**Background**

A construction kit for children of three and over needs a model that does something when it is pushed. We want a wheeled building-block robot toy: a push-along robot with a face and two eyes that stamps on the floor with an arm as it rolls. Children build it by hand, with an adult's help at first, and take it apart to reuse the pieces. It also gives a first lesson in gearing.

**Goals**

- Rolling it makes the arm stamp at least once every 350 mm. The striking end rises at least 100 mm off the floor.
- It works when pushed by the head with one hand, without pressing down, at up to 0.25 m/s on a hard floor. It must not jam when pulled backwards.
- On each side, in plain view, a large gear drives a small one the other way round and at least twice as fast.
- An arm that comes to rest on a finger presses with at most 1 N.

**Constraints**

- 50,000 kits a year.
- Within 330 mm long, 250 mm wide and 300 mm high in every position of the arm on the floor.
- At most 750 g.
- No batteries and no tools. Each assembly step takes a push of at most 30 N, and every joint made by the child comes apart by hand.
- It fits the kit's block system: 20 mm cubes, plates and bars 20 mm thick, holes 40 mm apart, pegs 15.6 mm across and 18 mm long.
- Indoor use, with drops and rough handling. EN 71-1 and ASTM F963 apply for children of three and over.

The designer's answer:

## What a stamp asks of a rolling toy

The only power is the child's push, and it reaches the arm through the grip of a wheel. So I start with the arm's weight.

- **Arm:** I allow 84 g with its centre 85 mm from the pivot. That is 0.084 × 9.81 × 85 = 70 N·mm, to be weighed on samples.
- **Grip:** at 650 g the toy weighs 6.4 N. I estimate 3.6 N on the front axle and 2.8 N on the rear.
- **Rate:** a 95 mm tyre rolls 298 mm a turn, so one stamp per turn meets the 350 mm.
- **Finger:** 1 N at most rules out a spring, or anything else, that drives the arm down.

## Which axle lifts the arm, and how

| Choice | Option | Result |
|---|---|---|
| Drive | Rear gears, through the pinions | 2.8 N × 0.3 × 64 mm = 54 N·mm, a third of it at the pinion: 18. Too little |
| | **Front axle with rubber tyres** | 3.6 N × 0.8 × 47.5 mm = 137 N·mm |
| Lift | Crank and link | Drives the arm down too, with the tyres' grip behind it |
| | **Round cam under the arm** | Only lifts; the arm's weight returns it |
| Rear wheels | Separate wheels beside the gears | Must exceed 128 mm to keep the gear teeth off the floor, and add pieces |
| | **The gears are the wheels** | Fewer pieces, but a rumble |
| Pinions | Both fixed to one shaft | A gear pushed on a quarter turn round sits half a tooth out, so the pair may not mesh |
| | **Each idles alone** | Meshes however the gears are fitted |

The lobe has a radius of 21.5 mm and sits 11 mm off centre. It pushes a shoe with at least 22 mm of leverage about the arm's pivot. Without friction the axle needs at most 70 × 11 / 22 = 35 N·mm. With friction I estimate 50 to 98 N·mm, against the tyres' 137. Under overload a low push makes the tyres skid; 150 mm up, at the head, 2.8 × 160 / 150 = 3.0 N lifts the rear first, against 98 / 47.5 = 2.1 N in use.

## Frame: an arm between two plates

Two six-hole panels stand 40 mm apart and form the head. A five-hole rod lies outside each and carries the axles, 160 mm apart. The pivot is 40 mm behind and 40 mm above the front axle. Two 80 mm dowels tie the panels together, and a 160 mm dowel ties the rods. A 40 mm dowel and the front axle line up each panel with its rod.

The arm is a two-hole rod, four blocks, a clip and a second two-hole rod as hammer, 180 mm from the pivot. Three blocks are too few: the clip reaches 15 mm below the arm's centreline, and the rear sleeve comes within about 11 mm of it. With four, a block only 10 mm deep passes there.

The clip holds the hammer 4 mm low, so the foot meets the floor at 8.8° below the rods, before the arm reaches the sleeve at 9.3°. The cam lifts the arm to 32° above the rods, which raises the foot about 133 mm. It runs clear of the shoe for about 66° of each turn, so the floor takes the blow.

At 0.25 m/s a turn takes 1.2 s, and the lowering part at least 0.45 s. Free fall through 133 mm takes √(2 × 0.133 / 9.81) = 0.16 s, so gravity keeps up.

## Cam and rocker

The lobe runs beside the arm, because the first rod's front peg fills the middle. Its sleeve is 39 mm long in the 40 mm gap, which locates the axle. The rocker is a saddle under the first rod, with a shoe on both sides, so the cam works either way round. Its 39 mm hubs keep the arm central.

## Gears that also roll

Eighteen teeth drive six at 80 mm centres: 3:1, reversed. Tips of 128 and 50 mm leave 2 mm at each root. The teeth are coarse and meet early, so friction matters: I use PP pinions on ABS gears. Each pinion turns on an acetal spool that grips the long dowel.

## One hole, two fits

Panels and five-hole rods have plain 15.6 mm holes. An axle of 15.2 mm turns in them. A dowel, 15 mm round but 16 mm over two crests, is squeezed by 0.4 mm and can bulge on its other two sides. The two-hole rod must swing on a dowel, so its holes are 16.4 mm. Wheels, gears, sleeve and cam key into the axle's four grooves.

## Materials and processes at 50,000 kits

| Pieces | Material | Process | What it asks of the shape |
|---|---|---|---|
| Panels, five-hole and two-hole rods | ABS | Injection, two like halves, ultrasonic weld | One mould per pair; pins and sockets that fit a copy |
| Eyes; gears with their backs | ABS | Injection, weld | Open shells with draft |
| Wheels, sleeve, cam, nose | ABS | Injection | Core pins for bores; side slides in the nose |
| Dowels, axles | PP | Blow moulding | 1 mm wall, closed ends, needle hole |
| Blocks, pinions | PP | Injection | Hollow backs |
| Rocker, half-spools | Acetal | Injection | A slide for the rocker's slot |
| Clip | HDPE | Injection | Drawn sideways; a slide for the socket |
| Tyres | TPE | Injection, stripped off the core | Beads 1.6 mm under the rim |

Blow moulding a whole panel would stretch its wall thin round six hole pins, so panels are welded. Nothing is bought in, and there are no cables.

## Building it and taking it apart

The factory welds the shells. The child then:

1. stacks the arm without its hammer;
2. fits the nose to one panel;
3. pins each panel to its rod on a table, so the dowel ends flush;
4. puts the dowels, far axles and rear sleeve into the far side;
5. hangs the arm and slides on the cam;
6. closes the near side and adds the near axles;
7. stretches the tyres over the wheels, and pushes on wheels, gears, spools and pinions;
8. snaps in the hammer and adds the eyes.

These joints are pushed or snapped together, and are meant to come apart for the next model.

## Check against the brief

| Target | Verdict |
|---|---|
| Stamp every 350 mm | Met: 298 mm |
| Rise of 100 mm | Met: about 133 mm |
| One-hand push to 0.25 m/s, both ways | To be tested; estimated 98 of 137 N·mm at high friction, but a backward pull at the head takes load off the front tyres: 150 mm up they hold only 137 / (1 + 0.8 × 150 / 160) = 78, and would skid. The spring below must cut the 98 to about 98 × 30 / 70 = 42 |
| Gear pair, twice as fast, reversed | Met in ratio and view: 3:1 on both sides, outside the rods; running without locking is to be tested |
| 1 N on a finger | Missed near the pivot: over the long dowel, 40 mm out, it is 70 / 40 = 1.8 N, and between shoe and cam 70 / 22 = 3.2 N. Under the hammer it is 70 / 180 = 0.4 N at rest; the falling blow is to be tested |
| 330 × 250 × 300 mm | Met: 292 × 172 × 261 mm, with the arm at its worst angle for each |
| 750 g | To be weighed; 650 g is a rough estimate |
| 50,000 kits a year | Not shown: that takes 200,000 panel halves alone, so cavities and cycle times are to be worked out |
| 30 N a step | Missed when closing the near side; single joints to be tested |
| Comes apart by hand | To be tested |
| No batteries, no tools | Met: the push drives it, and the child's joints are push and snap fits |
| Block system | Met by panels, bars and blocks, and by the peg holes of wheels and gears. The wheels' lie 28.3 mm from the axis, as 29 mm would set them 41 mm apart; each gear's fifth lies 40 mm from its axis, as 38 mm would be 2 mm short |
| Drops and rough handling; EN 71-1, ASTM F963 | To be tested |

The trade-offs, and what must change:

- **Closing the near side** meets three dowel grips at once. At an estimated 13 to 17 N each that is 39 to 51 N, so an adult helps. Other joints are estimated at up to 25 N, but a peg socket 0.1 mm tight could need 41 N. Even so, the dowels' crests must come down until each takes at most 30 / 3 = 10 N, and the sockets' walls must give more, until the tightest stays within 30 N; trials must show that both still hold, and the half-spools on the long dowel with them.
- **The gap over the long dowel** stays open to small fingers, as the arm swings there. A light spring from the top rear dowel must carry 40 of the arm's 70 N·mm, which leaves 30 / 40 = 0.8 N on a finger and a fall of 0.16 × √(70 / 30) = 0.24 s. It can be set only once the arm is weighed, and would be the one piece bought in. Between shoe and cam it still leaves 30 / 22 = 1.4 N, so a guard must keep fingers out there.
- **Bare gear teeth** bump by 64 × (1 − cos 10°) = 1 mm as they roll.
- **The pinions** could lock at a tooth friction of about 0.4, so dirt matters. If dusty samples lock, the tooth flanks must be reshaped to meet later.
- **The arm** clears the rear sleeve by only about 1 mm when the hammer lands. The play in pivot and pegs must be added up, and the hammer hung lower if it uses that up.
- **Axle tips** stand 4.5 mm outside the wheels and 7 mm outside the gears, and set the width. The axles are 85 mm long, as tips of 110 mm axles would stand 29.5 mm outside the wheels, and a child could fall on them.
- **Half-spools**, 25.5 mm across and 8 mm long, and the 40 mm dowels are small parts: the kit isn't for children under three.

The model that follows doesn't have the spring, the guard or the easier fits yet. All hold up its release: the spring and the guard for the child's safety, the fits because moulds are costly to alter.

design.py (build123d, millimetres) builds the pieces and their assembly, and ends with product, the parts list, where each made piece names the folder of its shop programs. Its other words: bodies: what moves as one, the first standing still; joins: how the copies of a body hold; joints: a tree, each at 0 in the pose drawn; stops: copies that meet at the end of a range; couples: gears, screws, belts and cables; followers: pushed along until they touch; rolls: how it runs on the floor; order: each copy with the way it comes from, and how far; show: about six seconds of the product at work; along: threaded on before the wire is fixed; wobbles: wheels off centre; yearly: how many are made in a year; spec: the ratings, loads, sizes and flows of such a product; tools: tool points with their payload. Part 1 of 2:

FILE: design.py
"""Stamping robot of a construction kit: pushed along, its tyres turn a cam that lifts the arm and lets the hammer down on the floor."""

from math import acos, asin, atan2, cos, degrees, hypot, pi, radians, sin, sqrt, tan

from build123d import *


# The kit's system
PITCH = 40
CUBE = 20
BORE_D = 15.6  # the plain hole of panels and five-hole rods: it grips a dowel, and an axle runs in it
PIVOT_D = 16.4  # the two-hole rod is a lever, so its holes run on a dowel
HOLE_D = 16  # ribbed holes and sockets
PEG_D = 15.6
PEG_L = 18
PEG_EDGE = 2.5
GRIP = 0.2  # interference on an injected peg; every socket has thin walls or rings that spring
SQUEEZE = 0.4  # interference on a blown dowel, from two sides only, with room to bulge on the other two
GRIP_D = PEG_D - GRIP
GRIP_LAND = 2.6  # length of a hole's straight land
GRIP_RIB_W = 1.2
PEG_RIB_W = 2.6  # wider, as a peg's socket carries bending
TWO_RIBS, WALL_RIBS = (0, 180), (0, 90, 180, 270)  # their angles in a socket
FOUR_RIBS = (45, 135, 225, 315)
LEAD_IN = 0.6
BREAK = 0.3  # a broken edge
WALL = 1.8
THIN_WALL = 1.6  # tubes and teeth
DRAFT = 0.7
SLANT = tan(radians(DRAFT))
FIT_DRAFT = 0.6  # on ribs that grip
FIT_SLANT = tan(radians(FIT_DRAFT))
PEG_DRAFT = 1
ROOT_R = 0.5  # at the foot of a boss
SIDE_PLAY = 1
FIT_PLAY = 0.1  # all round a piece that another only locates
RUN_PLAY = 0.2  # all round a piece that turns
DIRECTOR_W, DIRECTOR_H = 0.6, 0.4  # energy director: drawn as moulded, it melts away in the weld

# Rods and panels: two like halves, welded
HALF = CUBE / 2
ROD_W = 39
SHELL_EDGE = 2.5
SHELL_CORNER = 3
MOUTH_R = 2
LONG_ROD_L, LONG_ROD_W = 220, 38
LONG_ROD_EDGE = 4
SHORT_ROD_L = 80
SHORT_ROD_WALL = 1.3  # keeps the hammer light
PEG_ROOT_R = 0.8
PANEL_L, PANEL_W = 120, 79
PIN_D, PIN_L = 2.2, 2.5  # locating pins
PIN_POST_D, PIN_BOSS_D = 2.6, 4.2
PIN_FIN_L, PIN_FIN_T = 6, 1.2  # crossed fins that brace a post
PIN_INSET = 6.5

# Dowels and axles
BLOWN_WALL = 1
DOWEL_D, DOWEL_W, DOWEL_CREST_R = 15, BORE_D + SQUEEZE, 4  # round, but for two low crests that a hole presses in
DOWEL_END_D = 14.2
RUN_OUT = 9  # a closed end can't spring, so the grip dies away over this length before it
NEEDLE_D = 2.5
PINCH_W, PINCH_H = 1.2, 0.3  # the seam across a blown piece's closed end
DOWEL_EDGE, LONG_DOWEL_EDGE = 3, 5
PIN_DOWEL_L, SHORT_DOWEL_L, HEAD_DOWEL_L, LONG_DOWEL_L = 40, 60, 80, 160
AXLE_D, AXLE_L = BORE_D - 2 * RUN_PLAY, 85
LOBE_W, LOBE_EDGE, AXLE_EDGE = 6.4, 1.5, 1.4
GROOVE_R = 1.8
GROOVE_AT = (LOBE_W / 2 + GROOVE_R) * sqrt(2)  # axis to the centre of a groove's round
GROOVE_LEAD = 0.3  # the grooves are so much deeper at the ends
HUB_KEY_GRIP, SLEEVE_KEY_GRIP = 0.15, 0.2  # on each of the two keys that press; a sleeve's land lies in the groove's run-out
KEY_PLAY = 0.3  # on the other two
SLEEVE_D, SLEEVE_L, SLEEVE_BORE = 20, 39, 16.4
SLEEVE_STOP, SLEEVE_STOP_BORE = 2, 8
HUB_BORE, HUB_D = 20.5, 24
HUB_RECESS_D, HUB_RECESS = 28, 1.2

# Wheel and tyre
WHEEL_D, WHEEL_W = 78, 19
WHEEL_HOLES_AT = PITCH / sqrt(2)
WHEEL_HUB_OUT = 1.5
BEAD_W, RIDGE_H = 2.8, 1.5  # the tyre's seat
TYRE_D, TYRE_CROWN = 95, 0.5
TYRE_CASING = 2.2
TYRE_STRETCH = 1.6  # the beads are moulded 2 % under the rim
TREADS, TREAD_DEPTH, TREAD_L = 16, 1.8, 8.5
TREAD_MOUTH, TREAD_END, TREAD_CORNER = 9.6, 7, 1.2

# Gears
GEAR_TEETH, PINION_TEETH = 18, 6
GEAR_D, GEAR_ROOT_D = 128, 106
GEAR_TOOTH = (20, 11.2, 2.8)  # length, width, tip radius
GEAR_TOOTH_H, GEAR_TOOTH_EDGE = 11.5, 2.3
GEAR_RIM_H, GEAR_RIM_EDGE, GEAR_WEB_H = 9, 2, 12.2
GEAR_FACE_D, GEAR_FACE_H, GEAR_FACE_EDGE = 81, 15, 1.5
GEAR_HUB_OUT = 3
CRANK_HOLE_AT = PITCH
DIMPLE_D, DIMPLE_DEPTH, DIMPLES_AT, PIP_D = 4.5, 0.4, 28, 2  # each of the two gates leaves a pip in a dimple
GEAR_BACK_PLAY = 0.2
GEAR_BACK_D = GEAR_ROOT_D - 2 * (WALL + GEAR_BACK_PLAY)
GEAR_BACK_STEP_D, GEAR_BACK_STEP = 94, 0.5
PINION_D, PINION_HUB_D, PINION_W = 50, 28, 14
PINION_TOOTH = [(12, 3.5), (19.5, 5.3), (PINION_D / 2, 1.5)]  # radius and half width at the root, the shoulder and the tip
PINION_POCKET = [(14.3, 2.4), (19, 3.5), (23, 0.8)]  # the same of the hollow in its back
PINION_SHOULDER_R, PINION_TIP_R = 5, 1
PINION_TOOTH_W, PINION_TOOTH_EDGE = 11, 0.8
ADAPTER_D, ADAPTER_L = 20.6, 8  # two like halves make the spool that a pinion idles on
FLANGE_D, FLANGE_T = 25.5, 1.8
PINION_SEAT = 2 * (ADAPTER_L - FLANGE_T - RUN_PLAY)

# Cam: the front axle's sleeve with a round lobe. The tyres drive it, as bare gear teeth grip too little to lift the arm
CAM_R, CAM_THROW = 21.5, 11
CAM_W, CAM_INSET = 6, 2  # the lobe runs beside the lever, so far from the sleeve's end
CAM_PHASE = 115  # from a key
CAM_SPOKES = (-45, 0, 45)
CAM_HEEL = -5  # behind this, lobe and sleeve are one

# Rocker: a saddle under the lever, with a shoe that rides on the cam. From the pivot: along the arm, and up
SHOE_R, SHOE_AT = 45, (20.6, -28.1)  # 22 to 34 of leverage through the stroke, in both directions
SHOE_FROM, SHOE_TO = 160, 212
ROCKER_HEEL, ROCKER_HEEL_H = (27, -27), 11
ROCKER_HUB_D, ROCKER_CORNER = 23, 3
SEAM_GROOVE_W = 5
ROCKER_W, ROCKER_HUB_W = 37, 39  # its hubs keep the arm midway between the panels

# Eye
EYE_D, EYE_H = 45, 17.5  # ball, and its centre over the base
EYE_RIB_T, EYE_RIBS_AT, EYE_RING_D = 1.5, (-12.5, -3.5), 19.4
EYE_PINS_AT, EYE_PIN_HOLE_L = (9, 13), 11.5

# Blocks
BLOCK_EDGE = 0.6
SOCKET_L = 18.3
BLOCK_WALL, BLOCK_PEG_WALL = 1.3, 2.2
ARM_BLOCKS = 4

# Clip
CLIP_D, CLIP_L = 30, 52
CUP_L, CUP_EDGE, CUP_STEP = 18.5, 4, 0.15
CUP_SOCKET_W, CUP_CORNER, CUP_LEAF = 15.45, 2.5, 0.8  # a square socket whose four walls spring
CUP_POCKETS_W, CUP_POCKET_R = 19.2, 2.5  # the pockets behind them lie within this square
JAW_GAP, JAW_ROOT_R, JAW_TIP_R = 20.1, 2, 3.5
NUB_D, NUB_H, NUB_RAMP = 18.6, 1, 50
NUB_LEAD = 4  # the crest slopes both ways: it leads the rod in, and is low toward the root, where the jaw is stiff
HAMMER_DROP = 4  # the nubs lie below the clip's axis, so that the hammer meets the floor before the arm meets the rear sleeve

# Track connector, the robot's nose
NOSE_D, NOSE_W, NOSE_L, NOSE_HOLE_AT = 21, 40, 45, 20
NOSE_TIP_R = 2
NOSE_LUG_L = 4  # it enters the near panel's middle hole and keeps the nose out of the lever's swing
NOSE_BOSS_L, NOSE_EDGE = 8.5, 1
NOSE_CHANNEL = [(-11, 3), (-10, 3), (-6.2, 7.6), (-6.2, 9), (-11, 9)]
NOSE_TILT = 7

# Places in the chassis: origin on the front axle, y back along the rods
PANEL_X = 30
ROD_X = PANEL_X + CUBE
HUB_X = ROD_X + HALF + SIDE_PLAY
PINION_Y, REAR_Y = 2 * PITCH, 4 * PITCH
HAMMER_AT = SHORT_ROD_L - PITCH / 2 + ARM_BLOCKS * CUBE + PITCH
CLIP_AT = HAMMER_AT - PITCH
HAMMER_TIP = HAMMER_DROP + SHORT_ROD_L - PITCH / 2 + PEG_L  # below the arm's middle line
REAR_HEIGHT = 63.7  # the gears stand on a tooth that leans
SLOPE = degrees(asin((REAR_HEIGHT - TYRE_D / 2) / REAR_Y))
WHEEL_TURN, GEAR_TURN = 1, -0.5
RATIO = GEAR_TEETH / PINION_TEETH
PINION_TURN = -RATIO * GEAR_TURN
KEY_TURN = WHEEL_TURN + 45  # the front axle's grooves


def polar(r, angle):
    return r * cos(radians(angle)), r * sin(radians(angle))


def arm_angle(y, z, distance):
    """The arm's angle to the rods when its middle line passes at that distance over the point y, z from its pivot."""
    return degrees(atan2(z, y) + asin(distance / hypot(y, z)))


def arm_on_cam(turn):
    """The arm's angle to the rods when the lobe points so far over from straight ahead."""
    y, z = (v - PITCH for v in polar(CAM_THROW, 180 - turn))
    span, shoe = hypot(y, z), hypot(*SHOE_AT)
    reach = CAM_R + SHOE_R - (SLEEVE_L / 2 - CAM_INSET) * SLANT
    return degrees(atan2(z, y) + acos((span**2 + shoe**2 - reach**2) / (2 * span * shoe)) - atan2(SHOE_AT[1], SHOE_AT[0]))


ARM_ANGLE = arm_on_cam(KEY_TURN + CAM_PHASE)  # top of the stroke
ARM_LOWEST = arm_angle(REAR_Y - PITCH, -PITCH, SLEEVE_D / 2 + HALF)  # on the rear sleeve, which it reaches only when the toy is picked up
ARM_HIGHEST = arm_angle(0, PITCH, -(DOWEL_D + ROD_W) / 2)  # against the top rear dowel

BALL_POLES = (0, 105, 0)  # both lie in what is cut away
UP = (Align.CENTER, Align.CENTER, Align.MIN)
PANEL_HOLES = [(i * PITCH, j * PITCH / 2) for i in (-1, 0, 1) for j in (-1, 1)]
GEAR_HOLES_TURN = -180 / GEAR_TEETH  # the crank hole lies between two teeth
GEAR_HOLES = [polar(PITCH / sqrt(2), GEAR_HOLES_TURN + 45 + 90 * k) for k in range(4)]
CRANK_HOLE = polar(CRANK_HOLE_AT, GEAR_HOLES_TURN)
GEAR_DIMPLES = [polar(DIMPLES_AT, GEAR_HOLES_TURN + turn) for turn in (90, -90)]
WHEEL_HOLES = [polar(WHEEL_HOLES_AT, 45 + 90 * k) for k in range(4)]


# Features that several pieces share


def profile(points, plane=Plane.XZ):
    """A closed outline through the points (u, v); a third number rounds that corner."""
    with BuildSketch() as sketch:
        with BuildLine():
            Polyline(*[p[:2] for p in points], close=True)
        make_face()
        for u, v, *radius in points:
            if radius:
                fillet(sketch.vertices().sort_by_distance((u, v, 0))[0], radius[0])
    return plane * sketch.sketch


def turned(points):
    """The profile (radius, height) revolved about Z."""
    with BuildPart() as body:
        revolve(profile(points), Axis.Z)
    return body.part


def tube(d, bottom, top, root=ROOT_R):
    """A boss that hangs from a ceiling at top, with a round at its foot; d is its diameter at the free end."""
    r = d / 2 + (top - bottom) * SLANT
    foot = [(r, top, root), (r + 2 * root, top), (r + 2 * root, top + BREAK), (0, top + BREAK)] if root else [(r, top), (0, top)]
    return turned([(0, bottom), (d / 2, bottom), *foot])


def peg_radius(along):
    """A peg is straight at its root and has draft beyond."""
    return PEG_D / 2 - max(along - GRIP_LAND, 0) * tan(radians(PEG_DRAFT))


def rib_walls(angles, start, end, width=GRIP_RIB_W):
    """Walls from the Z axis outward, with draft from the height start to end; a core through their middle leaves ribs."""
    first, last = width / 2, width / 2 + abs(end - start) * SLANT
    section = profile([(-first, start), (first, start), (last, end), (-last, end)], Plane.YZ)
    with BuildPart() as walls:
        for angle in angles:
            extrude(section.rotate(Axis.Z, angle), PITCH, dir=polar(1, angle))
    return walls.part


def ribbed_bore(depth, ribs, lead=BREAK, for_peg=False):
    """Cutter for a socket from z = 0 up. Its ribs follow a peg, or close in to a land that grips a dowel."""
    mouth, grip = HOLE_D / 2 + depth * SLANT, GRIP_D / 2
    if for_peg:
        crest = [(grip, 2 * lead), (grip, GRIP_LAND), (peg_radius(depth) - GRIP / 2, depth)]
    else:
        crest = [(grip + (depth - GRIP_LAND - 2 * lead) * FIT_SLANT, 2 * lead), (grip, depth - GRIP_LAND), (grip, depth)]
    with BuildPart() as cutter:
        add(turned([(0, 0), (mouth, 0), (HOLE_D / 2, depth), (0, depth)]))
        add(rib_walls(ribs, 0, depth, PEG_RIB_W if for_peg else GRIP_RIB_W), mode=Mode.SUBTRACT)
        add(turned([(0, 0), (mouth + lead, 0), *crest, (0, depth)]))
    return cutter.part


def plain_bore(d, depth, mouth):
    """Cutter for a plain hole from z = 0 up, with draft and a rounded mouth."""
    r = d / 2 + depth * FIT_SLANT
    return turned([(0, 0), (d / 2, 0), (r, depth, mouth), (r + 1.1 * mouth, depth), (r + 1.1 * mouth, depth + 1), (0, depth + 1)])


def director(path):
    """An energy director that hangs under the seam z = 0 along that path."""
    across_path = Plane(path @ 0, x_dir=(path % 0).cross(Vector(0, 0, 1)), z_dir=-(path % 0))
    with BuildPart() as ridge:
        sweep(profile([(-DIRECTOR_W / 2, 0), (0, -DIRECTOR_H), (DIRECTOR_W / 2, 0)], across_path), path)
    return ridge.part


def ring_director(r, arc=360):
    """The same round the Z axis, from the X axis on."""
    with BuildPart() as ridge:
        revolve(profile([(r - DIRECTOR_W / 2, 0), (r, -DIRECTOR_H), (r + DIRECTOR_W / 2, 0)]), Axis.Z, arc)
    return ridge.part


def axle_key(d, depth, r, draft):
    """A rib from the wall of a bore d into an axle's groove; it grows to a land whose tip has the radius r."""
    with BuildSketch(Plane.XY.offset(depth - GRIP_LAND)) as section:
        SlotCenterPoint((d / 2 + 1, 0), (GROOVE_AT, 0), 2 * r)
    with BuildPart() as rib:
        extrude(section.sketch, GRIP_LAND)
        extrude(section.sketch, GRIP_LAND - depth, taper=draft)
        chamfer(rib.edges().group_by(Axis.Z)[0], BREAK)
    return rib.part


def keyed_bore(d, depth, key_draft=DRAFT, grip=HUB_KEY_GRIP):
    """Cutter for an axle's seat from z = 0 up: four ribs key into the axle's grooves, the two on the X axis press, and the others leave it room to bulge."""
    with BuildPart() as cutter:
        Cone(d / 2, d / 2 - depth * SLANT, depth, align=UP, rotation=(0, 0, 45))
        with PolarLocations(0, 2):
            add(axle_key(d, depth, GROOVE_R + grip, key_draft), mode=Mode.SUBTRACT)
        with PolarLocations(0, 2, start_angle=90):
            add(axle_key(d, depth, GROOVE_R - KEY_PLAY, key_draft), mode=Mode.SUBTRACT)
    return cutter.part


def from_top(height):
    """Turns a cutter over, so that it enters at that height."""
    return Location((0, 0, height), (180, 0, 0))


def tooth(tip_d, size, inset=0):
    """A lens-shaped tooth along X: two flank arcs and two tip rounds."""
    a, b, tip = size[0] / 2 - inset, size[1] / 2 - inset, size[2] - inset
    flank = ((a - tip) ** 2 + b**2 - tip**2) / (2 * (b - tip))
    x, y = (a - tip) * flank / (flank - tip), (flank - b) * tip / (flank - tip)
    with BuildSketch() as sketch:
        with BuildLine():
            for s in (1, -1):
                ThreePointArc((s * x, s * y), (0, s * b), (-s * x, s * y))
                ThreePointArc((s * x, y), (s * a, 0), (s * x, -y))
        make_face()
    return Pos((tip_d - size[0]) / 2, 0) * sketch.sketch


def drafted(outline, height, edge):
    """The outline raised with draft, its top edge rounded."""
    with BuildPart() as body:
        extrude(outline, height, dir=(0, 0, 1), taper=DRAFT)
        fillet(body.edges().group_by(Axis.Z)[-1], edge)
    return body.part


def locating_pins(places, ceiling, depth):
    """A pin on one side of the X axis and its socket on the other, so that a half fits its own copy."""
    pin, hole = PIN_D / 2 - FIT_PLAY, PIN_D / 2
    with BuildPart() as fins:
        with BuildSketch():
            Rectangle(PIN_FIN_L, PIN_FIN_T)
            Rectangle(PIN_FIN_T, PIN_FIN_L)
        extrude(amount=ceiling + BREAK, taper=-DRAFT)
    with BuildPart() as bosses:
        for x, y in places:
            with Locations((x, y)):
                add([tube(PIN_POST_D, 0, ceiling, root=0), fins.part])
                add(turned([(0, -PIN_L), (pin - BREAK, -PIN_L), (pin, BREAK - PIN_L), (pin, 0), (0, 0)]))
            with Locations((x, -y)):
                add(tube(PIN_BOSS_D, 0, ceiling))
                add(turned([(0, 0), (hole, 0), (hole, PIN_L), (hole - depth * SLANT, depth), (0, depth)]), mode=Mode.SUBTRACT)
    return bosses.part


def half_peg(root, inset):
    """The upper half of an end peg along X, or with an inset its hollow."""
    r, tip = PEG_D / 2 - inset, root + PEG_L - inset
    start, face = root - SHELL_EDGE - inset, root - HALF * SLANT
    foot = [(start, r)] if inset else [(start, r + PEG_ROOT_R + FIT_PLAY), (face, r + PEG_ROOT_R + FIT_PLAY), (face, r, PEG_ROOT_R)]
    outline = [(start, 0), *foot, (root + GRIP_LAND, r), (tip - r * 2 * SLANT, peg_radius(PEG_L) - inset, PEG_EDGE - inset), (tip, 0)]
    with BuildPart() as peg:
        revolve(profile(outline, Plane.XY), Axis.X, 180)
    return peg.part


def seam_line(outline, length, pegs, inset):
    """The middle of the wall round the +Y side of a rod or panel."""
    root, r = length / 2 - inset, PEG_D / 2 - inset
    tip, end = root + PEG_L - BREAK / 2, peg_radius(PEG_L) - inset
    peg = profile([(root - 1, -r), (root + GRIP_LAND, -r), (tip, -end, PEG_EDGE - inset), (tip, end, PEG_EDGE - inset), (root + GRIP_LAND, r), (root - 1, r)], Plane.XY)
    with BuildSketch() as seam:
        add(outline(inset))
        if pegs:
            with Locations(*[Location((0, y, 0), (0, 0, turn)) for y in pegs for turn in (0, 180)]):
                add(peg)
            fillet([v for v in seam.vertices() if abs(abs(v.X) - root) < 1e-4 and min(abs(abs(v.Y - y) - r) for y in pegs) < 1e-4], DIRECTOR_W)
        split(bisect_by=Plane.ZX)
    return Wire([edge for edge in seam.edges() if edge.center().Y > 1e-4])


def shell_half(outline, edge, length, holes, pegs, pins, bore=BORE_D, wall=WALL):
    """Half of a rod or panel, its seam on z = 0. pegs: their y at both ends. The directors stand on the +Y side and meet the flat -Y side of its copy."""
    ceiling, tube_wall = HALF - wall, min(wall, THIN_WALL)
    with BuildPart() as half:
        add(drafted(outline(0), HALF, edge))
        ends = [Location((0, y, 0), (0, 0, turn)) for y in pegs for turn in (0, 180)]
        for end in ends:
            add(end * half_peg(length / 2, 0))
        add(drafted(outline(wall), ceiling, edge - wall), mode=Mode.SUBTRACT)
        for end in ends:
            add(end * half_peg(length / 2, wall), mode=Mode.SUBTRACT)
        with Locations(*holes):
            add(tube(bore + 2 * tube_wall, 0, ceiling))
            add(plain_bore(bore, HALF, MOUTH_R), mode=Mode.SUBTRACT)
        add(locating_pins(pins, ceiling, ceiling - BREAK))
        add(director(seam_line(outline, length, pegs, wall / 2)))
        for x, y in holes:
            if y >= 0:
                add(Pos(x, y) * ring_director((bore + tube_wall) / 2, 360 if y else 180))
    return half.part


def rounded_plate(length, width):
    def outline(inset):
        with BuildSketch() as sketch:
            RectangleRounded(length - 2 * inset, width - 2 * inset, SHELL_CORNER - inset)
        return sketch.sketch

    return outline


def round_ended(inset):
    with BuildSketch() as sketch:
        SlotOverall(LONG_ROD_L - 2 * inset, LONG_ROD_W - 2 * inset)
    return sketch.sketch


# The pieces


def make_panel_half():
    pins = [(s * PITCH, PANEL_W / 2 - PIN_INSET) for s in (-0.5, 0.5)]
    return shell_half(rounded_plate(PANEL_L, PANEL_W), SHELL_EDGE, PANEL_L, PANEL_HOLES, (-PITCH / 2, PITCH / 2), pins)


def make_long_rod_half():
    pins = [(s * PITCH, LONG_ROD_W / 2 - PIN_INSET) for s in (-1.5, 1.5)]
    return shell_half(round_ended, LONG_ROD_EDGE, LONG_ROD_L, [(k * PITCH, 0) for k in range(-2, 3)], (), pins)


def make_short_rod_half():
    pins = [(s * (SHORT_ROD_L / 2 - PIN_INSET), ROD_W / 2 - PIN_INSET) for s in (-1, 1)]
    holes = [(s * PITCH / 2, 0) for s in (-1, 1)]
    return shell_half(rounded_plate(SHORT_ROD_L, ROD_W), SHELL_EDGE, SHORT_ROD_L, holes, (0,), pins, PIVOT_D, SHORT_ROD_WALL)


def eye_dome(inset):
    """Half a ball over z = 0, flat toward -X, where the peg enters."""
    base = inset - EYE_H
    with BuildPart() as dome:
        Sphere(EYE_D / 2 - inset, rotation=BALL_POLES)
        extrude(profile([(base, 0), (EYE_D, 0), (EYE_D, EYE_D), (base + EYE_D * SLANT, EYE_D)]), EYE_D, both=True, mode=Mode.INTERSECT)
    return dome.part


def eye_shell():
    with BuildPart() as shell:
        add(eye_dome(0))
        add(eye_dome(WALL), mode=Mode.SUBTRACT)
        Cylinder(HOLE_D / 2 + BREAK, EYE_D, rotation=(0, -90, 0), align=UP, mode=Mode.SUBTRACT)
        add(locating_pins([EYE_PINS_AT], EYE_D / 2, EYE_PIN_HOLE_L) & Sphere((EYE_D - WALL) / 2, rotation=BALL_POLES, mode=Mode.PRIVATE))
    return shell.part


def make_eye_front():
    """The pupil is printed on this half, and it carries the director."""
    r = (EYE_D - WALL) / 2
    to_base = degrees(acos((WALL - EYE_H) / r))
    with BuildPart() as front:
        add(eye_shell())
        add(ring_director(r, 2 * to_base).rotate(Axis.Z, -to_base))
    return front.part


def make_eye_back():
    """Two rings reach across the seam, so that this half alone grips the peg."""
    r, thin, ring = EYE_D / 2, EYE_RIB_T / 2, EYE_RING_D / 2
    with BuildPart() as rib:
        with BuildSketch(Plane.YZ):
            Circle(ring)
            Polygon((-ring - LEAD_IN, 0), (ring + LEAD_IN, 0), (ring + 2 * LEAD_IN, r), (-ring - 2 * LEAD_IN, r), align=None)
        extrude(amount=EYE_RIB_T, both=True)
        extrude(profile([(-thin + r * SLANT, -r), (thin - r * SLANT, -r), (thin + r * SLANT, r), (-thin - r * SLANT, r)]), r, both=True, mode=Mode.INTERSECT)
    with BuildPart() as back:
        with Locations(*[(x, 0) for x in EYE_RIBS_AT]):
            add(rib.part)
        with Locations(Location((-EYE_H, 0, 0), (0, 90, 0))):
            add(ribbed_bore(SOCKET_L, TWO_RIBS, for_peg=True), mode=Mode.SUBTRACT)
        Sphere(r - WALL / 2, rotation=BALL_POLES, mode=Mode.INTERSECT)
        add(eye_shell())
    return back.part


def blown(body, length, edge):
    """That body along Z, with the pinch seam across its lower end."""
    seam = profile([(-PINCH_W / 2, PINCH_H), (-PINCH_W / 4, 0), (PINCH_W / 4, 0), (PINCH_W / 2, PINCH_H)])
    with BuildPart() as bar:
        add(body(length, edge, 0))
        extrude(seam, AXLE_D / 2 - edge - BREAK, both=True)
    return bar.part


def hollow(body, length, edge):
    """Blown and closed; the needle leaves its hole in the upper end."""
    r, top = NEEDLE_D / 2, length - BLOWN_WALL
    with BuildPart() as bar:
        add(blown(body, length, edge))
        add(body(length, edge, BLOWN_WALL), mode=Mode.SUBTRACT)
        add(turned([(0, top - 1), (r + BLOWN_WALL, top - 1), (r + BLOWN_WALL, top), (r, top, BLOWN_WALL - 0.1), (r, length), (0, length)]), mode=Mode.SUBTRACT)
    return bar.part


def dowel_section(inset):
    """A round with a crest at each end of the X axis."""
    r, crest = DOWEL_D / 2 - inset, DOWEL_CREST_R - inset
    flank = acos((r - crest) / (DOWEL_W / 2 - DOWEL_CREST_R))
    x, y = r / cos(flank), r / sin(flank)
    return profile([(x, 0, crest), (0, y, r), (-x, 0, crest), (0, -y, r)], Plane.XY)


def dowel_body(length, edge, inset):
    """The crests run out into round ends; an inset gives the hollow."""
    bottom, top = PINCH_H + inset, length - inset
    end, clear = DOWEL_END_D / 2 - inset, DOWEL_W / 2 + FIT_PLAY - inset
    with BuildPart() as body:
        extrude(dowel_section(inset), length, dir=(0, 0, 1))
        add(turned([(0, bottom), (end, bottom, edge - inset), (clear, RUN_OUT), (clear, length - RUN_OUT), (end, top, edge - inset), (0, top)]), mode=Mode.INTERSECT)
    return body.part


def make_pin_dowel():
    return hollow(dowel_body, PIN_DOWEL_L, DOWEL_EDGE)


def make_short_dowel():
    return hollow(dowel_body, SHORT_DOWEL_L, DOWEL_EDGE)


def make_head_dowel():
    return hollow(dowel_body, HEAD_DOWEL_L, DOWEL_EDGE)


def make_long_dowel():
    return hollow(dowel_body, LONG_DOWEL_L, LONG_DOWEL_EDGE)


def axle_section(inset):
    """Four lobes on the X and Y axes."""
    with BuildSketch() as section:
        Rectangle(AXLE_D + 2, LOBE_W - 2 * inset)
        Rectangle(LOBE_W - 2 * inset, AXLE_D + 2)
        fillet(section.vertices().sort_by_distance((0, 0, 0))[:4], GROOVE_R + inset)
        Circle(AXLE_D / 2 - inset, mode=Mode.INTERSECT)
        fillet([v for v in section.vertices() if abs(hypot(v.X, v.Y) - AXLE_D / 2 + inset) < 1e-4 and min(abs(v.X), abs(v.Y)) > 1], LOBE_EDGE - inset)
    return section.sketch


def axle_body(length, edge, inset):
    """The grooves deepen toward the rounded ends; an inset gives the hollow."""
    r = GROOVE_R + inset
    with BuildPart() as body:
        extrude(Pos(0, 0, PINCH_H + inset) * axle_section(inset), length - PINCH_H - 2 * inset, dir=(0, 0, 1))
        ends = body.edges().group_by(Axis.Z)
        fillet(ends[0] + ends[-1], edge - inset)
        with Locations((0, 0, 0), from_top(length)):
            with PolarLocations(GROOVE_AT, 4, start_angle=45):
                Cone(r + GROOVE_LEAD, r - GROOVE_LEAD, 2 * RUN_OUT, align=UP, mode=Mode.SUBTRACT)
    return body.part


def make_axle():
    """Blown: the end with the pinch seam stands out, and the end with the needle hole goes into the sleeve."""
    return hollow(axle_body, AXLE_L, AXLE_EDGE)


def axle_seats():
    """Cutter for a sleeve along Z: a keyed seat from each end, and a stop between them. The keys have little draft, so that the axles don't rock."""
    end = SLEEVE_L / 2
    with BuildPart() as seats:
        with Locations((0, 0, -end), from_top(end)):
            add(keyed_bore(SLEEVE_BORE, end - SLEEVE_STOP / 2, FIT_DRAFT, SLEEVE_KEY_GRIP))
        Cylinder(SLEEVE_STOP_BORE / 2, SLEEVE_STOP)
    return seats.part


def make_sleeve():
    r, end = SLEEVE_D / 2, SLEEVE_L / 2
    with BuildPart() as sleeve:
        add(turned([(0, -end), (r - end * SLANT, -end, LEAD_IN), (r, 0), (r - end * SLANT, end, LEAD_IN), (0, end)]))
        add(axle_seats(), mode=Mode.SUBTRACT)
    return sleeve.part


def make_wheel():
    """The open side lies on z = 0."""
    r, ceiling = WHEEL_D / 2, WHEEL_W - WALL
    ridge, inner = r + RIDGE_H, r - WALL + 0.3
    with BuildPart() as wheel:
        add(turned([(inner, 0), (r, 0, LEAD_IN), (r, BEAD_W), (ridge, BEAD_W), (ridge - WHEEL_W * SLANT, WHEEL_W - BEAD_W), (r, WHEEL_W - BEAD_W), (r, WHEEL_W, LEAD_IN), (0, WHEEL_W), (0, ceiling), (inner - ceiling * SLANT, ceiling, ROOT_R)]))
        add(tube(HUB_D, -WHEEL_HUB_OUT, ceiling - HUB_RECESS))
        add(tube(HUB_RECESS_D + 2 * THIN_WALL, ceiling - HUB_RECESS, ceiling))
        with Locations(*WHEEL_HOLES):
            add(tube(HOLE_D + 2 * THIN_WALL, BEAD_W, ceiling, root=0))
            add(from_top(WHEEL_W) * ribbed_bore(WHEEL_W - BEAD_W, FOUR_RIBS).rotate(Axis.Z, 45), mode=Mode.SUBTRACT)
        with Locations(from_top(WHEEL_W)):
            Cone(HUB_RECESS_D / 2, HUB_RECESS_D / 2 - LEAD_IN, HUB_RECESS, align=UP, mode=Mode.SUBTRACT)
        with Locations(from_top(WHEEL_W - HUB_RECESS)):
            add(keyed_bore(HUB_BORE, WHEEL_W - HUB_RECESS + WHEEL_HUB_OUT), mode=Mode.SUBTRACT)
    return wheel.part


def tyre_hollow():
    """The room between the beads, with the bore."""
    seat, side = (WHEEL_D - TYRE_STRETCH) / 2, WHEEL_W / 2
    casing = TYRE_D / 2 - TREAD_DEPTH - TYRE_CASING
    return turned([(0, -side), (WHEEL_D / 2, -side), (seat, LEAD_IN - side), (seat, BEAD_W - side), (casing, BEAD_W - side, 2), (casing, side - BEAD_W, 2), (seat, side - BEAD_W), (seat, side - LEAD_IN), (WHEEL_D / 2, side), (0, side)])


def make_tyre():
    r, side = TYRE_D / 2, WHEEL_W / 2
    floor, end = r - TREAD_DEPTH, side - TREAD_L
    with BuildPart() as pocket:
        outline = [(-TREAD_MOUTH / 2, side), (-TREAD_END / 2, end, TREAD_CORNER), (TREAD_END / 2, end, TREAD_CORNER), (TREAD_MOUTH / 2, side)]
        extrude(profile(outline, Plane.YZ.offset(floor - 2)), 2 * TREAD_DEPTH + 1, dir=(1, 0, 0))
        Cone(floor, floor - TYRE_CROWN / 2, side, align=UP, rotation=(0, 0, 180), mode=Mode.SUBTRACT)
    with BuildPart() as tyre:
        add(turned([(0, -side), (r - TYRE_CROWN, -side, LEAD_IN), (r, 0), (r - TYRE_CROWN, side, LEAD_IN), (0, side)]))
        add(tyre_hollow(), mode=Mode.SUBTRACT)
        with PolarLocations(0, TREADS):
            add(Rot(0, 0, 180 / TREADS / 2) * pocket.part, mode=Mode.SUBTRACT)
            add(Rot(180, 0, 180 / TREADS / 2) * pocket.part, mode=Mode.SUBTRACT)
    return tyre.part


def make_gear():
    """The shell of the large gear, open at z = 0."""
    root, face = GEAR_ROOT_D / 2, GEAR_FACE_D / 2
    inner, ceiling = root - WALL, GEAR_FACE_H - WALL
    room = turned([(0, 0), (inner, 0), (inner - (GEAR_RIM_H - WALL) * SLANT, GEAR_RIM_H - WALL), (face - WALL, GEAR_WEB_H - WALL), (face - WALL - BREAK, ceiling), (0, ceiling)]).rotate(Axis.Z, GEAR_HOLES_TURN)
    with BuildPart() as one_tooth:
        add(drafted(tooth(GEAR_D, GEAR_TOOTH), GEAR_TOOTH_H, GEAR_TOOTH_EDGE))
        add(room, mode=Mode.SUBTRACT)
    with BuildPart() as pocket:
        add(drafted(tooth(GEAR_D, GEAR_TOOTH, THIN_WALL), GEAR_TOOTH_H - WALL, GEAR_TOOTH_EDGE - THIN_WALL))
        add(turned([(inner - BREAK, 0), (root, 0), (root + GEAR_TOOTH_H * SLANT, GEAR_TOOTH_H), (inner - 2 * BREAK, GEAR_TOOTH_H)]).rotate(Axis.Z, 180), mode=Mode.SUBTRACT)
    with BuildPart() as gear:
        add(turned([(0, 0), (root, 0), (root - GEAR_RIM_H * SLANT, GEAR_RIM_H, GEAR_RIM_EDGE), (face + BREAK, GEAR_WEB_H), (face, GEAR_FACE_H, GEAR_FACE_EDGE), (0, GEAR_FACE_H)]).rotate(Axis.Z, 180 + GEAR_HOLES_TURN))
        with Locations(CRANK_HOLE):
            add(turned([(0, 0), (HOLE_D / 2 + WALL + BREAK, 0), (HOLE_D / 2 + WALL, GEAR_FACE_H - 1, LEAD_IN), (0, GEAR_FACE_H - 1)]))
        add(room, mode=Mode.SUBTRACT)
        with PolarLocations(0, GEAR_TEETH):  # before the tubes, as the crank hole's reaches into two teeth
            add(one_tooth.part)
            add(pocket.part, mode=Mode.SUBTRACT)
        add(tube(HUB_D, -GEAR_HUB_OUT, ceiling - HUB_RECESS))
        add(tube(HUB_RECESS_D + 2 * THIN_WALL, ceiling - HUB_RECESS, ceiling))
        with Locations(*GEAR_HOLES, CRANK_HOLE):
            add(tube(HOLE_D + 2 * THIN_WALL, WALL, ceiling, root=0))
            add(from_top(GEAR_FACE_H) * ribbed_bore(GEAR_FACE_H - WALL, FOUR_RIBS), mode=Mode.SUBTRACT)
        with Locations(from_top(GEAR_FACE_H)):
            Cone(HUB_RECESS_D / 2, HUB_RECESS_D / 2 - LEAD_IN, HUB_RECESS, align=UP, mode=Mode.SUBTRACT)
        with Locations(from_top(GEAR_FACE_H - HUB_RECESS)):
            add(keyed_bore(HUB_BORE, GEAR_FACE_H - HUB_RECESS + GEAR_HUB_OUT), mode=Mode.SUBTRACT)
        with Locations(*[(x, y, GEAR_FACE_H - DIMPLE_DEPTH) for x, y in GEAR_DIMPLES]):
            Cone(DIMPLE_D / 2 - DIMPLE_DEPTH, DIMPLE_D / 2, DIMPLE_DEPTH, align=UP, mode=Mode.SUBTRACT)
            Cone(PIP_D / 2 + FIT_PLAY, PIP_D / 2, DIMPLE_DEPTH, align=UP)
    return gear.part


def make_gear_back():
    """Closes the gear's shell; the rim locates it, and a director meets each of the five tubes."""
    r, step = GEAR_BACK_D / 2, GEAR_BACK_STEP_D / 2
    hub = HUB_D / 2 + (WALL + GEAR_HUB_OUT) * SLANT + GEAR_BACK_PLAY
    with BuildPart() as back:
        add(turned([(hub, GEAR_BACK_STEP), (step, GEAR_BACK_STEP), (step, 0), (r, 0), (r - WALL * SLANT, WALL), (hub, WALL)]))
        with Locations(*GEAR_HOLES, CRANK_HOLE):
            Cylinder(HOLE_D / 2, WALL, align=UP, mode=Mode.SUBTRACT)
            add(from_top(WALL) * ring_director((HOLE_D + THIN_WALL) / 2))
    return back.part


def pinion_tooth():
    root, shoulder, tip = PINION_TOOTH
    flank = [root, (*shoulder, PINION_SHOULDER_R), (*tip, PINION_TIP_R)]
    return profile([*[(x, -y, *radius) for x, y, *radius in flank], *flank[::-1]], Plane.XY)


def make_pinion():
    """The teeth stand on z = 0, in the middle of the hub; the outer flange of the spool lies in its recess."""
    hub, bore, recess = PINION_HUB_D / 2, ADAPTER_D / 2 + RUN_PLAY, FLANGE_D / 2 + RUN_PLAY
    back = (PINION_TOOTH_W - PINION_W) / 2
    seat, front = back + PINION_SEAT, back + PINION_W
    with BuildPart() as pocket:
        extrude(profile([*[(x, -y) for x, y in PINION_POCKET], *PINION_POCKET[::-1]], Plane.XY), PINION_TOOTH_W - WALL, dir=(0, 0, 1), taper=DRAFT)
    with BuildPart() as pinion:
        add(turned([(0, back), (hub, back, BREAK), (hub + front * SLANT, 0), (hub, front, BREAK), (0, front)]))
        with PolarLocations(0, PINION_TEETH):
            add(drafted(pinion_tooth(), PINION_TOOTH_W, PINION_TOOTH_EDGE))
            add(pocket.part, mode=Mode.SUBTRACT)
        add(turned([(0, back), (bore, back), (bore + PINION_SEAT * SLANT, seat), (recess, seat), (recess + FIT_PLAY, front), (0, front)]), mode=Mode.SUBTRACT)
    return pinion.part


def make_adapter():
    """Half of a pinion's spool, its flange on top. It grips the long dowel and butts on its copy at z = 0."""
    r, seat = ADAPTER_D / 2, ADAPTER_L - FLANGE_T
    with BuildPart() as adapter:
        add(turned([(0, 0), (r - seat * SLANT, 0, LEAD_IN), (r, seat), (FLANGE_D / 2, seat), (FLANGE_D / 2, ADAPTER_L, LEAD_IN), (0, ADAPTER_L)]))
        add(plain_bore(BORE_D, ADAPTER_L, LEAD_IN), mode=Mode.SUBTRACT)
        Cone(BORE_D / 2 + BREAK, BORE_D / 2, LEAD_IN, align=UP, mode=Mode.SUBTRACT)
    return adapter.part


def make_cam():
    """A sleeve along Z with a dished lobe at its lower end; the lobe points along X."""
    r, end = SLEEVE_D / 2, SLEEVE_L / 2
    face = CAM_INSET - end
    with BuildSketch() as lobe:
        with Locations((CAM_THROW, 0)):
            Circle(CAM_R)
    with BuildPart() as dish:
        with BuildSketch():
            offset(lobe.sketch, -WALL)
            Circle(r + FIT_PLAY, mode=Mode.SUBTRACT)
            split(bisect_by=Plane.YZ.offset(CAM_HEEL))
        extrude(amount=CAM_W - WALL, taper=DRAFT)
        add(rib_walls(CAM_SPOKES, 0, CAM_W), mode=Mode.SUBTRACT)
    with BuildPart() as cam:
        add(turned([(0, -end), (r, -end, LEAD_IN), (r + FIT_PLAY, face), (r + FIT_PLAY, face + CAM_W), (r - end * SLANT, end, LEAD_IN), (0, end)]))
        with Locations((0, 0, face)):
            add(drafted(lobe.sketch, CAM_W, BREAK))
            add(dish.part, mode=Mode.SUBTRACT)
        add(axle_seats().rotate(Axis.Z, CAM_PHASE), mode=Mode.SUBTRACT)
    return cam.part


def on_shoe(angle, inset=0):
    return Vector(SHOE_AT) + Vector(polar(SHOE_R - inset, angle))


def rocker_outline():
    hub, lip, toe = ROCKER_HUB_D / 2, on_shoe(SHOE_FROM), on_shoe(SHOE_TO)
    heel = Vector(ROCKER_HEEL) + Vector(0, ROCKER_HEEL_H)
    rear, front = (polar(hub, degrees(atan2(p.Y, p.X) + s * acos(hub / p.length))) for s, p in ((1, heel), (-1, lip)))
    with BuildSketch() as outline:
        with BuildLine():
            ThreePointArc(rear, (0, hub), front)
            Line(front, lip)
            ThreePointArc(lip, on_shoe(180), toe)
            Polyline(toe, ROCKER_HEEL, heel, rear)
        make_face()
        fillet([v for v in outline.vertices() if v.Y < 0], ROCKER_CORNER)
    return outline.sketch


def rocker_slot(top=ROCKER_HUB_D):
    """The room for the lever, open toward +Y; a groove in its floor clears the lever's seam and gate."""
    floor, side, groove = -ROD_W / 2, HALF + FIT_PLAY, SEAM_GROOVE_W / 2
    half = [(top, side + (top - floor) * FIT_SLANT), (floor, side, ROOT_R), (floor, groove), (floor - BREAK, groove - BREAK)]
    with BuildPart() as slot:
        extrude(profile([*half, *[(y, -z, *radius) for y, z, *radius in half[::-1]]], Plane.YZ), PITCH, both=True)
    return slot.part


def make_rocker():
    """The pivot lies on Z and the arm runs along X. The shoe is on both sides, so the cam works either way round."""
    side, floor, cheek = ROCKER_W / 2, -ROD_W / 2, HALF + WALL + BREAK
    lip = on_shoe(SHOE_FROM + 2, WALL)
    with BuildSketch() as foot:
        offset(rocker_outline(), -WALL)
        split(bisect_by=Plane.XZ.offset(THIN_WALL - floor))
    over_floor = [(lip.X - 1, floor), (PITCH, floor), (PITCH, PITCH), (-PITCH, PITCH), (-PITCH, lip.Y), (lip.X, lip.Y, ROOT_R)]
    with BuildPart() as pockets:
        extrude(foot.sketch, side - WALL / 2, dir=(0, 0, 1), taper=DRAFT)
        extrude(profile(over_floor, Plane.XY), side - cheek, dir=(0, 0, 1), taper=DRAFT)
    with BuildPart() as rocker:
        add(drafted(rocker_outline(), side, BREAK))
        add(pockets.part.mirror(Plane.XY.offset(side / 2)), mode=Mode.SUBTRACT)
        add(from_top(ROCKER_HUB_W / 2) * tube(PIVOT_D + 2 * WALL, 0, ROCKER_HUB_W / 2 - cheek, root=0))
        add(Pos(0, 0, HALF) * plain_bore(PIVOT_D, ROCKER_HUB_W / 2 - HALF, BREAK), mode=Mode.SUBTRACT)
        mirror(about=Plane.XY)
        add(rocker_slot(), mode=Mode.SUBTRACT)
    return rocker.part


def block_body(height):
    """A block's square body, with draft from z = 0 up."""
    with BuildSketch() as outline:
        RectangleRounded(CUBE, CUBE, BREAK + BLOCK_EDGE)
    return drafted(outline.sketch, height, BLOCK_EDGE)


def block_socket():
    """Cutter for a block's square hollow from z = 0 up. A rib on each wall grips the peg at the mouth, where the wall springs, and guides it further in."""
    side, grip = CUBE - 2 * BLOCK_WALL, GRIP_D / 2
    with BuildPart() as socket:
        with BuildSketch():
            RectangleRounded(side, side, ROOT_R)
        extrude(amount=SOCKET_L, taper=DRAFT)
        add(rib_walls(WALL_RIBS, 0, SOCKET_L), mode=Mode.SUBTRACT)
        add(turned([(0, 0), (grip + LEAD_IN, 0), (grip, LEAD_IN), (grip, GRIP_LAND), (peg_radius(SOCKET_L), SOCKET_L), (0, SOCKET_L)]))
    return socket.part


def make_block():
    """Top-hole block: the socket opens at z = 0, opposite the peg."""
    r, tip = PEG_D / 2, CUBE + PEG_L
    with BuildPart() as block:
        add(block_body(CUBE))
        add(turned([(0, CUBE), (r, CUBE), (r, CUBE + GRIP_LAND), (peg_radius(PEG_L), tip, PEG_EDGE), (0, tip)]))
        add(block_socket(), mode=Mode.SUBTRACT)
        add(turned([(0, SOCKET_L), (r - BLOCK_PEG_WALL, SOCKET_L), (r - BLOCK_PEG_WALL - BREAK, tip - WALL, 1), (0, tip - WALL)]), mode=Mode.SUBTRACT)
    return block.part


def jaw_slot(width, floor):
    """The room between the jaws; it opens a little toward both sides, for draft."""
    with BuildPart() as slot:
        for y in (-CLIP_D, 0, CLIP_D):
            draft = abs(y) * SLANT
            with BuildSketch(Plane.XZ.offset(y)):
                with Locations((0, floor - draft)):
                    RectangleRounded(width + 2 * draft, CLIP_L, JAW_ROOT_R, align=(Align.CENTER, Align.MIN))
        loft(ruled=True)
    return slot.part


def cup_socket():
    """Cutter for the clip's socket from z = 0 up. Four thin walls grip the peg; the pocket behind each lies under a corner of the block."""
    out = CUP_POCKETS_W / 2
    near = (CUP_SOCKET_W / 2 + CUP_LEAF) * sqrt(2) - out
    with BuildPart() as pocket:
        extrude(profile([(near, out, ROOT_R), (out, near, ROOT_R), (out, out, CUP_POCKET_R)], Plane.XY), SOCKET_L, dir=(0, 0, 1), taper=FIT_DRAFT)
    with BuildPart() as socket:
        with BuildSketch():
            RectangleRounded(CUP_SOCKET_W, CUP_SOCKET_W, CUP_CORNER, rotation=45)
        extrude(amount=SOCKET_L, taper=FIT_DRAFT)
        with PolarLocations(0, 4):
            add(pocket.part)
    return socket.part


def make_clip():
    """The socket opens at z = 0. The nubs of its two jaws snap into a rod's hole; +Y is toward the hammer's foot."""
    r, floor = CLIP_D / 2, PITCH - ROD_W / 2
    body = turned([(0, 0), (r - CUP_STEP - CUP_L * SLANT, 0, CUP_EDGE), (r - CUP_STEP, CUP_L), (r, CUP_L), (r, CLIP_L, JAW_TIP_R), (0, CLIP_L)])
    crest, top = jaw_slot(JAW_GAP - 2 * NUB_H, floor), NUB_H + BREAK
    with BuildPart() as nub:
        with Locations(Location((JAW_GAP / 2, 0, PITCH), (0, -90, 0))):
            add(turned([(0, -BREAK), (NUB_D / 2, -BREAK), (NUB_D / 2, 0), (NUB_D / 2 - top / tan(radians(NUB_RAMP)), top), (0, top)]).rotate(Axis.Z, 90))
        for lead in (NUB_LEAD, -NUB_LEAD):
            add(crest.rotate(Axis((JAW_GAP / 2 - NUB_H, 0, PITCH), (0, 1, 0)), lead), mode=Mode.SUBTRACT)
    with BuildPart() as gap:
        add(jaw_slot(JAW_GAP, floor))
        add([nub.part, nub.part.mirror(Plane.YZ)], mode=Mode.SUBTRACT)
    with BuildPart() as clip:
        add(body)
        add(Pos(0, HAMMER_DROP) * gap.part, mode=Mode.SUBTRACT)
        add(cup_socket(), mode=Mode.SUBTRACT)
    return clip.part


def nose_channel():
    """Thins the corner between the nose's tube and its face, from one cheek to the middle."""
    with BuildPart() as channel:
        extrude(profile(NOSE_CHANNEL, Plane.YZ.offset(NOSE_W / 2)), NOSE_W / 2, dir=(-1, 0, 0), taper=FIT_DRAFT)
    return channel.part


def make_nose():
    """Track connector: the dowel's bore lies on the X axis, the face looks up, and the plate runs toward -Y."""
    r, side = NOSE_D / 2, NOSE_W / 2
    ceiling, tip = r - WALL, (NOSE_TIP_R - NOSE_L, r - NOSE_TIP_R)
    back = 270 - 2 * degrees(atan2(tip[1], -tip[0]))  # the way that the sloping back faces
    under_tip = Vector(tip) + Vector(polar(NOSE_TIP_R, back))
    lug, lug_l = BORE_D / 2 - FIT_PLAY, NOSE_EDGE + NOSE_LUG_L
    with BuildPart() as pocket:  # the open back
        with BuildSketch(Plane.XY.offset(ceiling)):
            with Locations((0, -(NOSE_L + r - WALL) / 2)):
                RectangleRounded(NOSE_W - 2 * WALL - 2 * NOSE_D * SLANT, NOSE_L - r - WALL - 2 * BREAK, WALL)
        extrude(amount=-NOSE_D, taper=-DRAFT)
    with BuildPart() as nose:
        with BuildSketch(Plane.YZ):
            with BuildLine():
                ThreePointArc(polar(r, back), (r, 0), (0, r))
                Line((0, r), (tip[0], r))
                ThreePointArc((tip[0], r), (-NOSE_L, tip[1]), under_tip)
                Line(under_tip, polar(r, back))
            make_face()
        extrude(amount=side, both=True)
        ends = nose.edges().group_by(Axis.X)
        fillet(ends[0] + ends[-1], NOSE_EDGE)
        add(pocket.part, mode=Mode.SUBTRACT)
        with Locations((0, -NOSE_HOLE_AT)):
            add(tube(HOLE_D + 2 * THIN_WALL - LEAD_IN, r - NOSE_BOSS_L, ceiling))
            add(from_top(r) * ribbed_bore(NOSE_BOSS_L, FOUR_RIBS, NOSE_EDGE).rotate(Axis.Z, 45), mode=Mode.SUBTRACT)
        with Locations(Rot(0, 90, 0), Rot(0, -90, 0)):
            add(plain_bore(BORE_D, side, LEAD_IN), mode=Mode.SUBTRACT)
        add([nose_channel(), nose_channel().mirror(Plane.YZ)], mode=Mode.SUBTRACT)
        with Locations(Location((NOSE_EDGE - side, *polar(PITCH, 180 - NOSE_TILT)), (0, -90, 0))):
            add(turned([(0, 0), (lug, 0), (lug - lug_l * SLANT, lug_l, LEAD_IN), (lug - THIN_WALL, lug_l), (lug - THIN_WALL - BREAK, WALL), (0, WALL)]))
    return nose.part


# Places
CHASSIS = Location((0, 0, TYRE_D / 2), (SLOPE, 0, 0))
ARM = CHASSIS * Location((0, PITCH, PITCH), (ARM_ANGLE, 0, 0))  # y runs along the arm
SIDES = (-1, 1)  # the robot's right, then its left
FLIP = Rot(180, 0, 0)  # the second half of a welded piece


def across(side, x, y, z=0, turn=0):
    """A piece whose Z points outward on that side; its X points forward, raised by turn."""
    return CHASSIS * Location(Plane((side * x, y, z), x_dir=(0, -1, 0), z_dir=(side, 0, 0))) * Rot(0, 0, -side * turn)


def along_arm(y):
    return ARM * Location((0, y, 0), (-90, 0, 0))


def on_arm(y, turn):
    return ARM * Location(Plane((0, y, 0), x_dir=(0, 1, 0), z_dir=(1, 0, 0))) * Rot(0, 0, turn)


def halves(place):
    return place, place * FLIP


def spot(place, *xyz):
    return list((place * Pos(*xyz)).position)

GEAR_X = HUB_X + GEAR_HUB_OUT
WHEEL_X = HUB_X + WHEEL_HUB_OUT
AXLE_END = SLEEVE_STOP / 2 + AXLE_L
SPOOL_X = ROD_X + HALF + ADAPTER_L  # its inner flange lies on the rod
PINION_X = SPOOL_X + (PINION_W - PINION_TOOTH_W - PINION_SEAT) / 2
SHAFTS = ((0, KEY_TURN), (REAR_Y, GEAR_TURN))  # y, and the angle of the grooves
TYRE_TURN = {-1: -7, 1: 8}
gear_at = [across(s, GEAR_X, REAR_Y, turn=GEAR_TURN + 90 * s) for s in SIDES]
eye_at = [CHASSIS * Location((s * PANEL_X, 0, PITCH + PANEL_L / 2 + EYE_H)) * Location(Plane((0, 0, 0), x_dir=(0, 0, 1), z_dir=(0, -1, 0))) for s in SIDES]

if __name__ == "__main__":
    panel_half, long_rod_half, short_rod_half = make_panel_half(), make_long_rod_half(), make_short_rod_half()
    pin_dowel, head_dowel, axle = make_pin_dowel(), make_head_dowel(), make_axle()
    wheel, tyre, gear, gear_back = make_wheel(), make_tyre(), make_gear(), make_gear_back()
    pinion, adapter, block, eye_front, eye_back = make_pinion(), make_adapter(), make_block(), make_eye_front(), make_eye_back()
    assembly = Compound(
        children=[
            *[place * panel_half for s in SIDES for place in halves(across(s, PANEL_X, PITCH / 2, PITCH, 90))],  # Panel half
            *[place * long_rod_half for s in SIDES for place in halves(across(s, ROD_X, PINION_Y))],  # Long rod half
            *[place * eye_front for place in eye_at],  # Eye front
            *[place * FLIP * eye_back for place in eye_at],  # Eye back
            *[across(s, PANEL_X - HALF, PITCH) * pin_dowel for s in SIDES],  # Pin dowel
            *[across(-1, -HEAD_DOWEL_L / 2, PITCH, z) * head_dowel for z in (PITCH, 2 * PITCH)],  # Head dowel
            across(1, -PANEL_X - HALF, 0, 2 * PITCH, 45) * make_short_dowel(),  # Short dowel-1
            CHASSIS * Location((0, 0, 2 * PITCH), (90 + NOSE_TILT, 0, 0)) * make_nose(),  # Nose-1
            *[across(-s, -AXLE_END, y, turn=turn + 45) * axle for y, turn in SHAFTS for s in SIDES],  # Axle
            across(1, 0, 0, turn=KEY_TURN + CAM_PHASE) * make_cam(),  # Cam-1
            across(1, 0, REAR_Y, turn=GEAR_TURN) * make_sleeve(),  # Sleeve-1
            *[across(s, WHEEL_X, 0, turn=KEY_TURN) * wheel for s in SIDES],  # Wheel
            *[across(s, WHEEL_X + WHEEL_W / 2, 0, turn=TYRE_TURN[s]) * tyre for s in SIDES],  # Tyre
            *[place * gear for place in gear_at],  # Gear
            *[place * gear_back for place in gear_at],  # Gear back
            across(-1, -LONG_DOWEL_L / 2, PINION_Y) * make_long_dowel(),  # Long dowel-1
            *[across(s, PINION_X, PINION_Y, turn=PINION_TURN) * pinion for s in SIDES],  # Pinion
            *[place * adapter for s in SIDES for place in halves(across(s, SPOOL_X, PINION_Y))],  # Adapter
            on_arm(0, 0) * make_rocker(),  # Rocker-1
            *[place * short_rod_half for rod in (on_arm(PITCH / 2, 0), on_arm(HAMMER_AT, 90) * Pos(-PITCH / 2 - HAMMER_DROP, 0)) for place in halves(rod)],  # Short rod half
            *[along_arm(CLIP_AT - k * CUBE) * block for k in range(ARM_BLOCKS, 0, -1)],  # Block
            along_arm(CLIP_AT) * make_clip(),  # Clip-1
        ]
    )


def copies(name, *numbers):
    return [f"{name}-{n}" for n in numbers]


def piece(name, material, colour):
    return name, {"folder": name.lower().replace(" ", "_"), "material": material, "finish": colour}


def way(place, *xyz):
    return list((place * Pos(*xyz)).position - place.position)


def put(direction, travel, *names):
    return {"put": list(names), "from": direction, "travel": travel}


def pair(group, first, second, direction):
    return {"group": group, "steps": [{"put": [first]}, put(direction, 45, second)]}


def welded(group, name, number, direction):
    return pair(group, *copies(name, number + 1, number), direction)


LEFT, RIGHT = [1, 0, 0], [-1, 0, 0]  # the robot's own
OUTWARD, UNDER = way(ARM, 0, 1, 0), way(ARM, 0, 0, -1)
PINIONS = ("near pinion", "far pinion")
ARM_RANGE = [round(angle - ARM_ANGLE, 1) for angle in (ARM_LOWEST, ARM_HIGHEST)]
PURPLE, SKY, BLUE, TEAL, ORANGE = "#7d2c8f plastic", "#00a5d8 plastic", "#0563b8 plastic", "#0fa892 plastic", "#f0641e plastic"
TAN, LIME, CLIP_BLUE = "#c8923c plastic", "#b5c73e plastic", "#0590cc plastic"

product = {
    "name": "Stamping robot of a construction kit",
    "yearly": 50000,
    "pieces": dict(
        [
            piece("Panel half", "ABS", PURPLE),
            piece("Long rod half", "ABS", SKY),
            piece("Short rod half", "ABS", TEAL),
            piece("Eye front", "ABS", "white plastic"),
            piece("Eye back", "ABS", "white plastic"),
            piece("Pin dowel", "PP", TAN),
            piece("Short dowel", "PP", "#d69d3c plastic"),
            piece("Head dowel", "PP", TAN),
            piece("Long dowel", "PP", "#6e4c39 plastic"),
            piece("Axle", "PP", "black plastic"),
            piece("Sleeve", "ABS", ORANGE),
            piece("Nose", "ABS", ORANGE),
            piece("Wheel", "ABS", SKY),
            piece("Tyre", "TPE", "black rubber"),
            piece("Gear", "ABS", BLUE),
            piece("Gear back", "ABS", BLUE),
            piece("Pinion", "PP", "#8a58ac plastic"),  # runs against the ABS gears and on an acetal spool
            piece("Adapter", "acetal (POM)", "white plastic"),
            piece("Block", "PP", LIME),
            piece("Cam", "ABS", ORANGE),
            piece("Rocker", "acetal (POM)", "white plastic"),
            piece("Clip", "HDPE", CLIP_BLUE),
        ]
    ),
    "bodies": {
        "frame": [],
        "front axle": [*copies("Axle", 1, 2), "Cam-1", *copies("Wheel", 1, 2), *copies("Tyre", 1, 2)],
        "rear axle": [*copies("Axle", 3, 4), "Sleeve-1", *copies("Gear", 1, 2), *copies("Gear back", 1, 2)],
        "near pinion": ["Pinion-1"],
        "far pinion": ["Pinion-2"],
        "arm": ["Rocker-1", *copies("Short rod half", 1, 2, 3, 4), *copies("Block", 1, 2, 3, 4), "Clip-1"],
    },
    "joins": [
        # Ultrasonic welds, made at the factory, all ABS on ABS
        *[[*copies(name, k, k + 1), "weld"] for name in ("Panel half", "Long rod half", "Short rod half") for k in (1, 3)],
        *[[f"Eye front-{k}", f"Eye back-{k}", "weld"] for k in (1, 2)],
        *[[f"Gear-{k}", f"Gear back-{k}", "weld"] for k in (1, 2)],
        # Push fits, made and undone by hand
        *[[f"Head dowel-{k}", half, "press"] for k in (1, 2) for half in copies("Panel half", 1, 2, 3, 4)],
        *[["Short dowel-1", other, "press"] for other in (*copies("Panel half", 1, 2), "Nose-1")],
        *[[f"Pin dowel-{k}", half, "press"] for k in (1, 2) for name in ("Panel half", "Long rod half") for half in copies(name, 2 * k - 1, 2 * k)],
        *[["Long dowel-1", other, "press"] for name in ("Long rod half", "Adapter") for other in copies(name, 1, 2, 3, 4)],
        *[[f"Eye back-{k}", half, "press"] for k in (1, 2) for half in copies("Panel half", 2 * k - 1, 2 * k)],
        *[[f"Axle-{k}", hub, "press"] for k in (1, 2) for hub in ("Cam-1", f"Wheel-{k}")],  # keys carry the torque
        *[[f"Axle-{k + 2}", hub, "press"] for k in (1, 2) for hub in ("Sleeve-1", f"Gear-{k}")],
        *[[f"Tyre-{k}", f"Wheel-{k}", "press"] for k in (1, 2)],  # stretched over the rim's ridge
        *[[half, "Block-1", "press"] for half in copies("Short rod half", 1, 2)],
        *[[*copies("Block", k, k + 1), "press"] for k in (1, 2, 3)],
        ["Block-4", "Clip-1", "press"],
        # Catches
        *[["Clip-1", half, "snap"] for half in copies("Short rod half", 3, 4)],  # a nub in each mouth of the hammer's upper hole
    ],
    "joints": [
        {"name": "front axle", "type": "hinge", "on": "frame", "moves": "front axle", "at": spot(CHASSIS, 0, 0, 0), "axis": LEFT},
        {"name": "rear axle", "type": "hinge", "on": "frame", "moves": "rear axle", "at": spot(CHASSIS, 0, REAR_Y, 0), "axis": LEFT},
        *[{"name": name, "type": "hinge", "on": "frame", "moves": name, "at": spot(CHASSIS, s * SPOOL_X, PINION_Y, 0), "axis": LEFT} for s, name in zip(SIDES, PINIONS)],
        {"name": "arm", "type": "hinge", "on": "frame", "moves": "arm", "at": spot(ARM, 0, 0, 0), "axis": LEFT, "range": ARM_RANGE},
    ],
    "stops": [
        {"joint": "arm", "at": ARM_RANGE[0], "between": ["Block-4", "Sleeve-1"]},
        {"joint": "arm", "at": ARM_RANGE[1], "between": ["Short rod half-1", "Head dowel-2"]},
    ],
    # The toy has no motor, supply, cable or board. Each pinion idles on its spool, so it meshes however its gear was put on
    "couples": [{"follows": name, "drive": "rear axle", "ratio": -RATIO, "between": [f"Pinion-{k}", f"Gear-{k}"]} for k, name in enumerate(PINIONS, 1)],
    # The arm's weight keeps the shoe on the cam until the hammer is on the floor
    "followers": [{"joint": "arm", "between": ["Rocker-1", "Cam-1"], "toward": -1}],
    "rolls": {"along": [0, -1, 0], "wheels": [["front axle", "Tyre-1"], ["rear axle", "Gear-1"]], "wobbles": True},  # the gears run true, but bump 1 mm from tooth to tooth
    "tools": [{"on": "Short rod half-3", "at": spot(ARM, 0, HAMMER_AT, -HAMMER_TIP), "payload_kg": 0}],
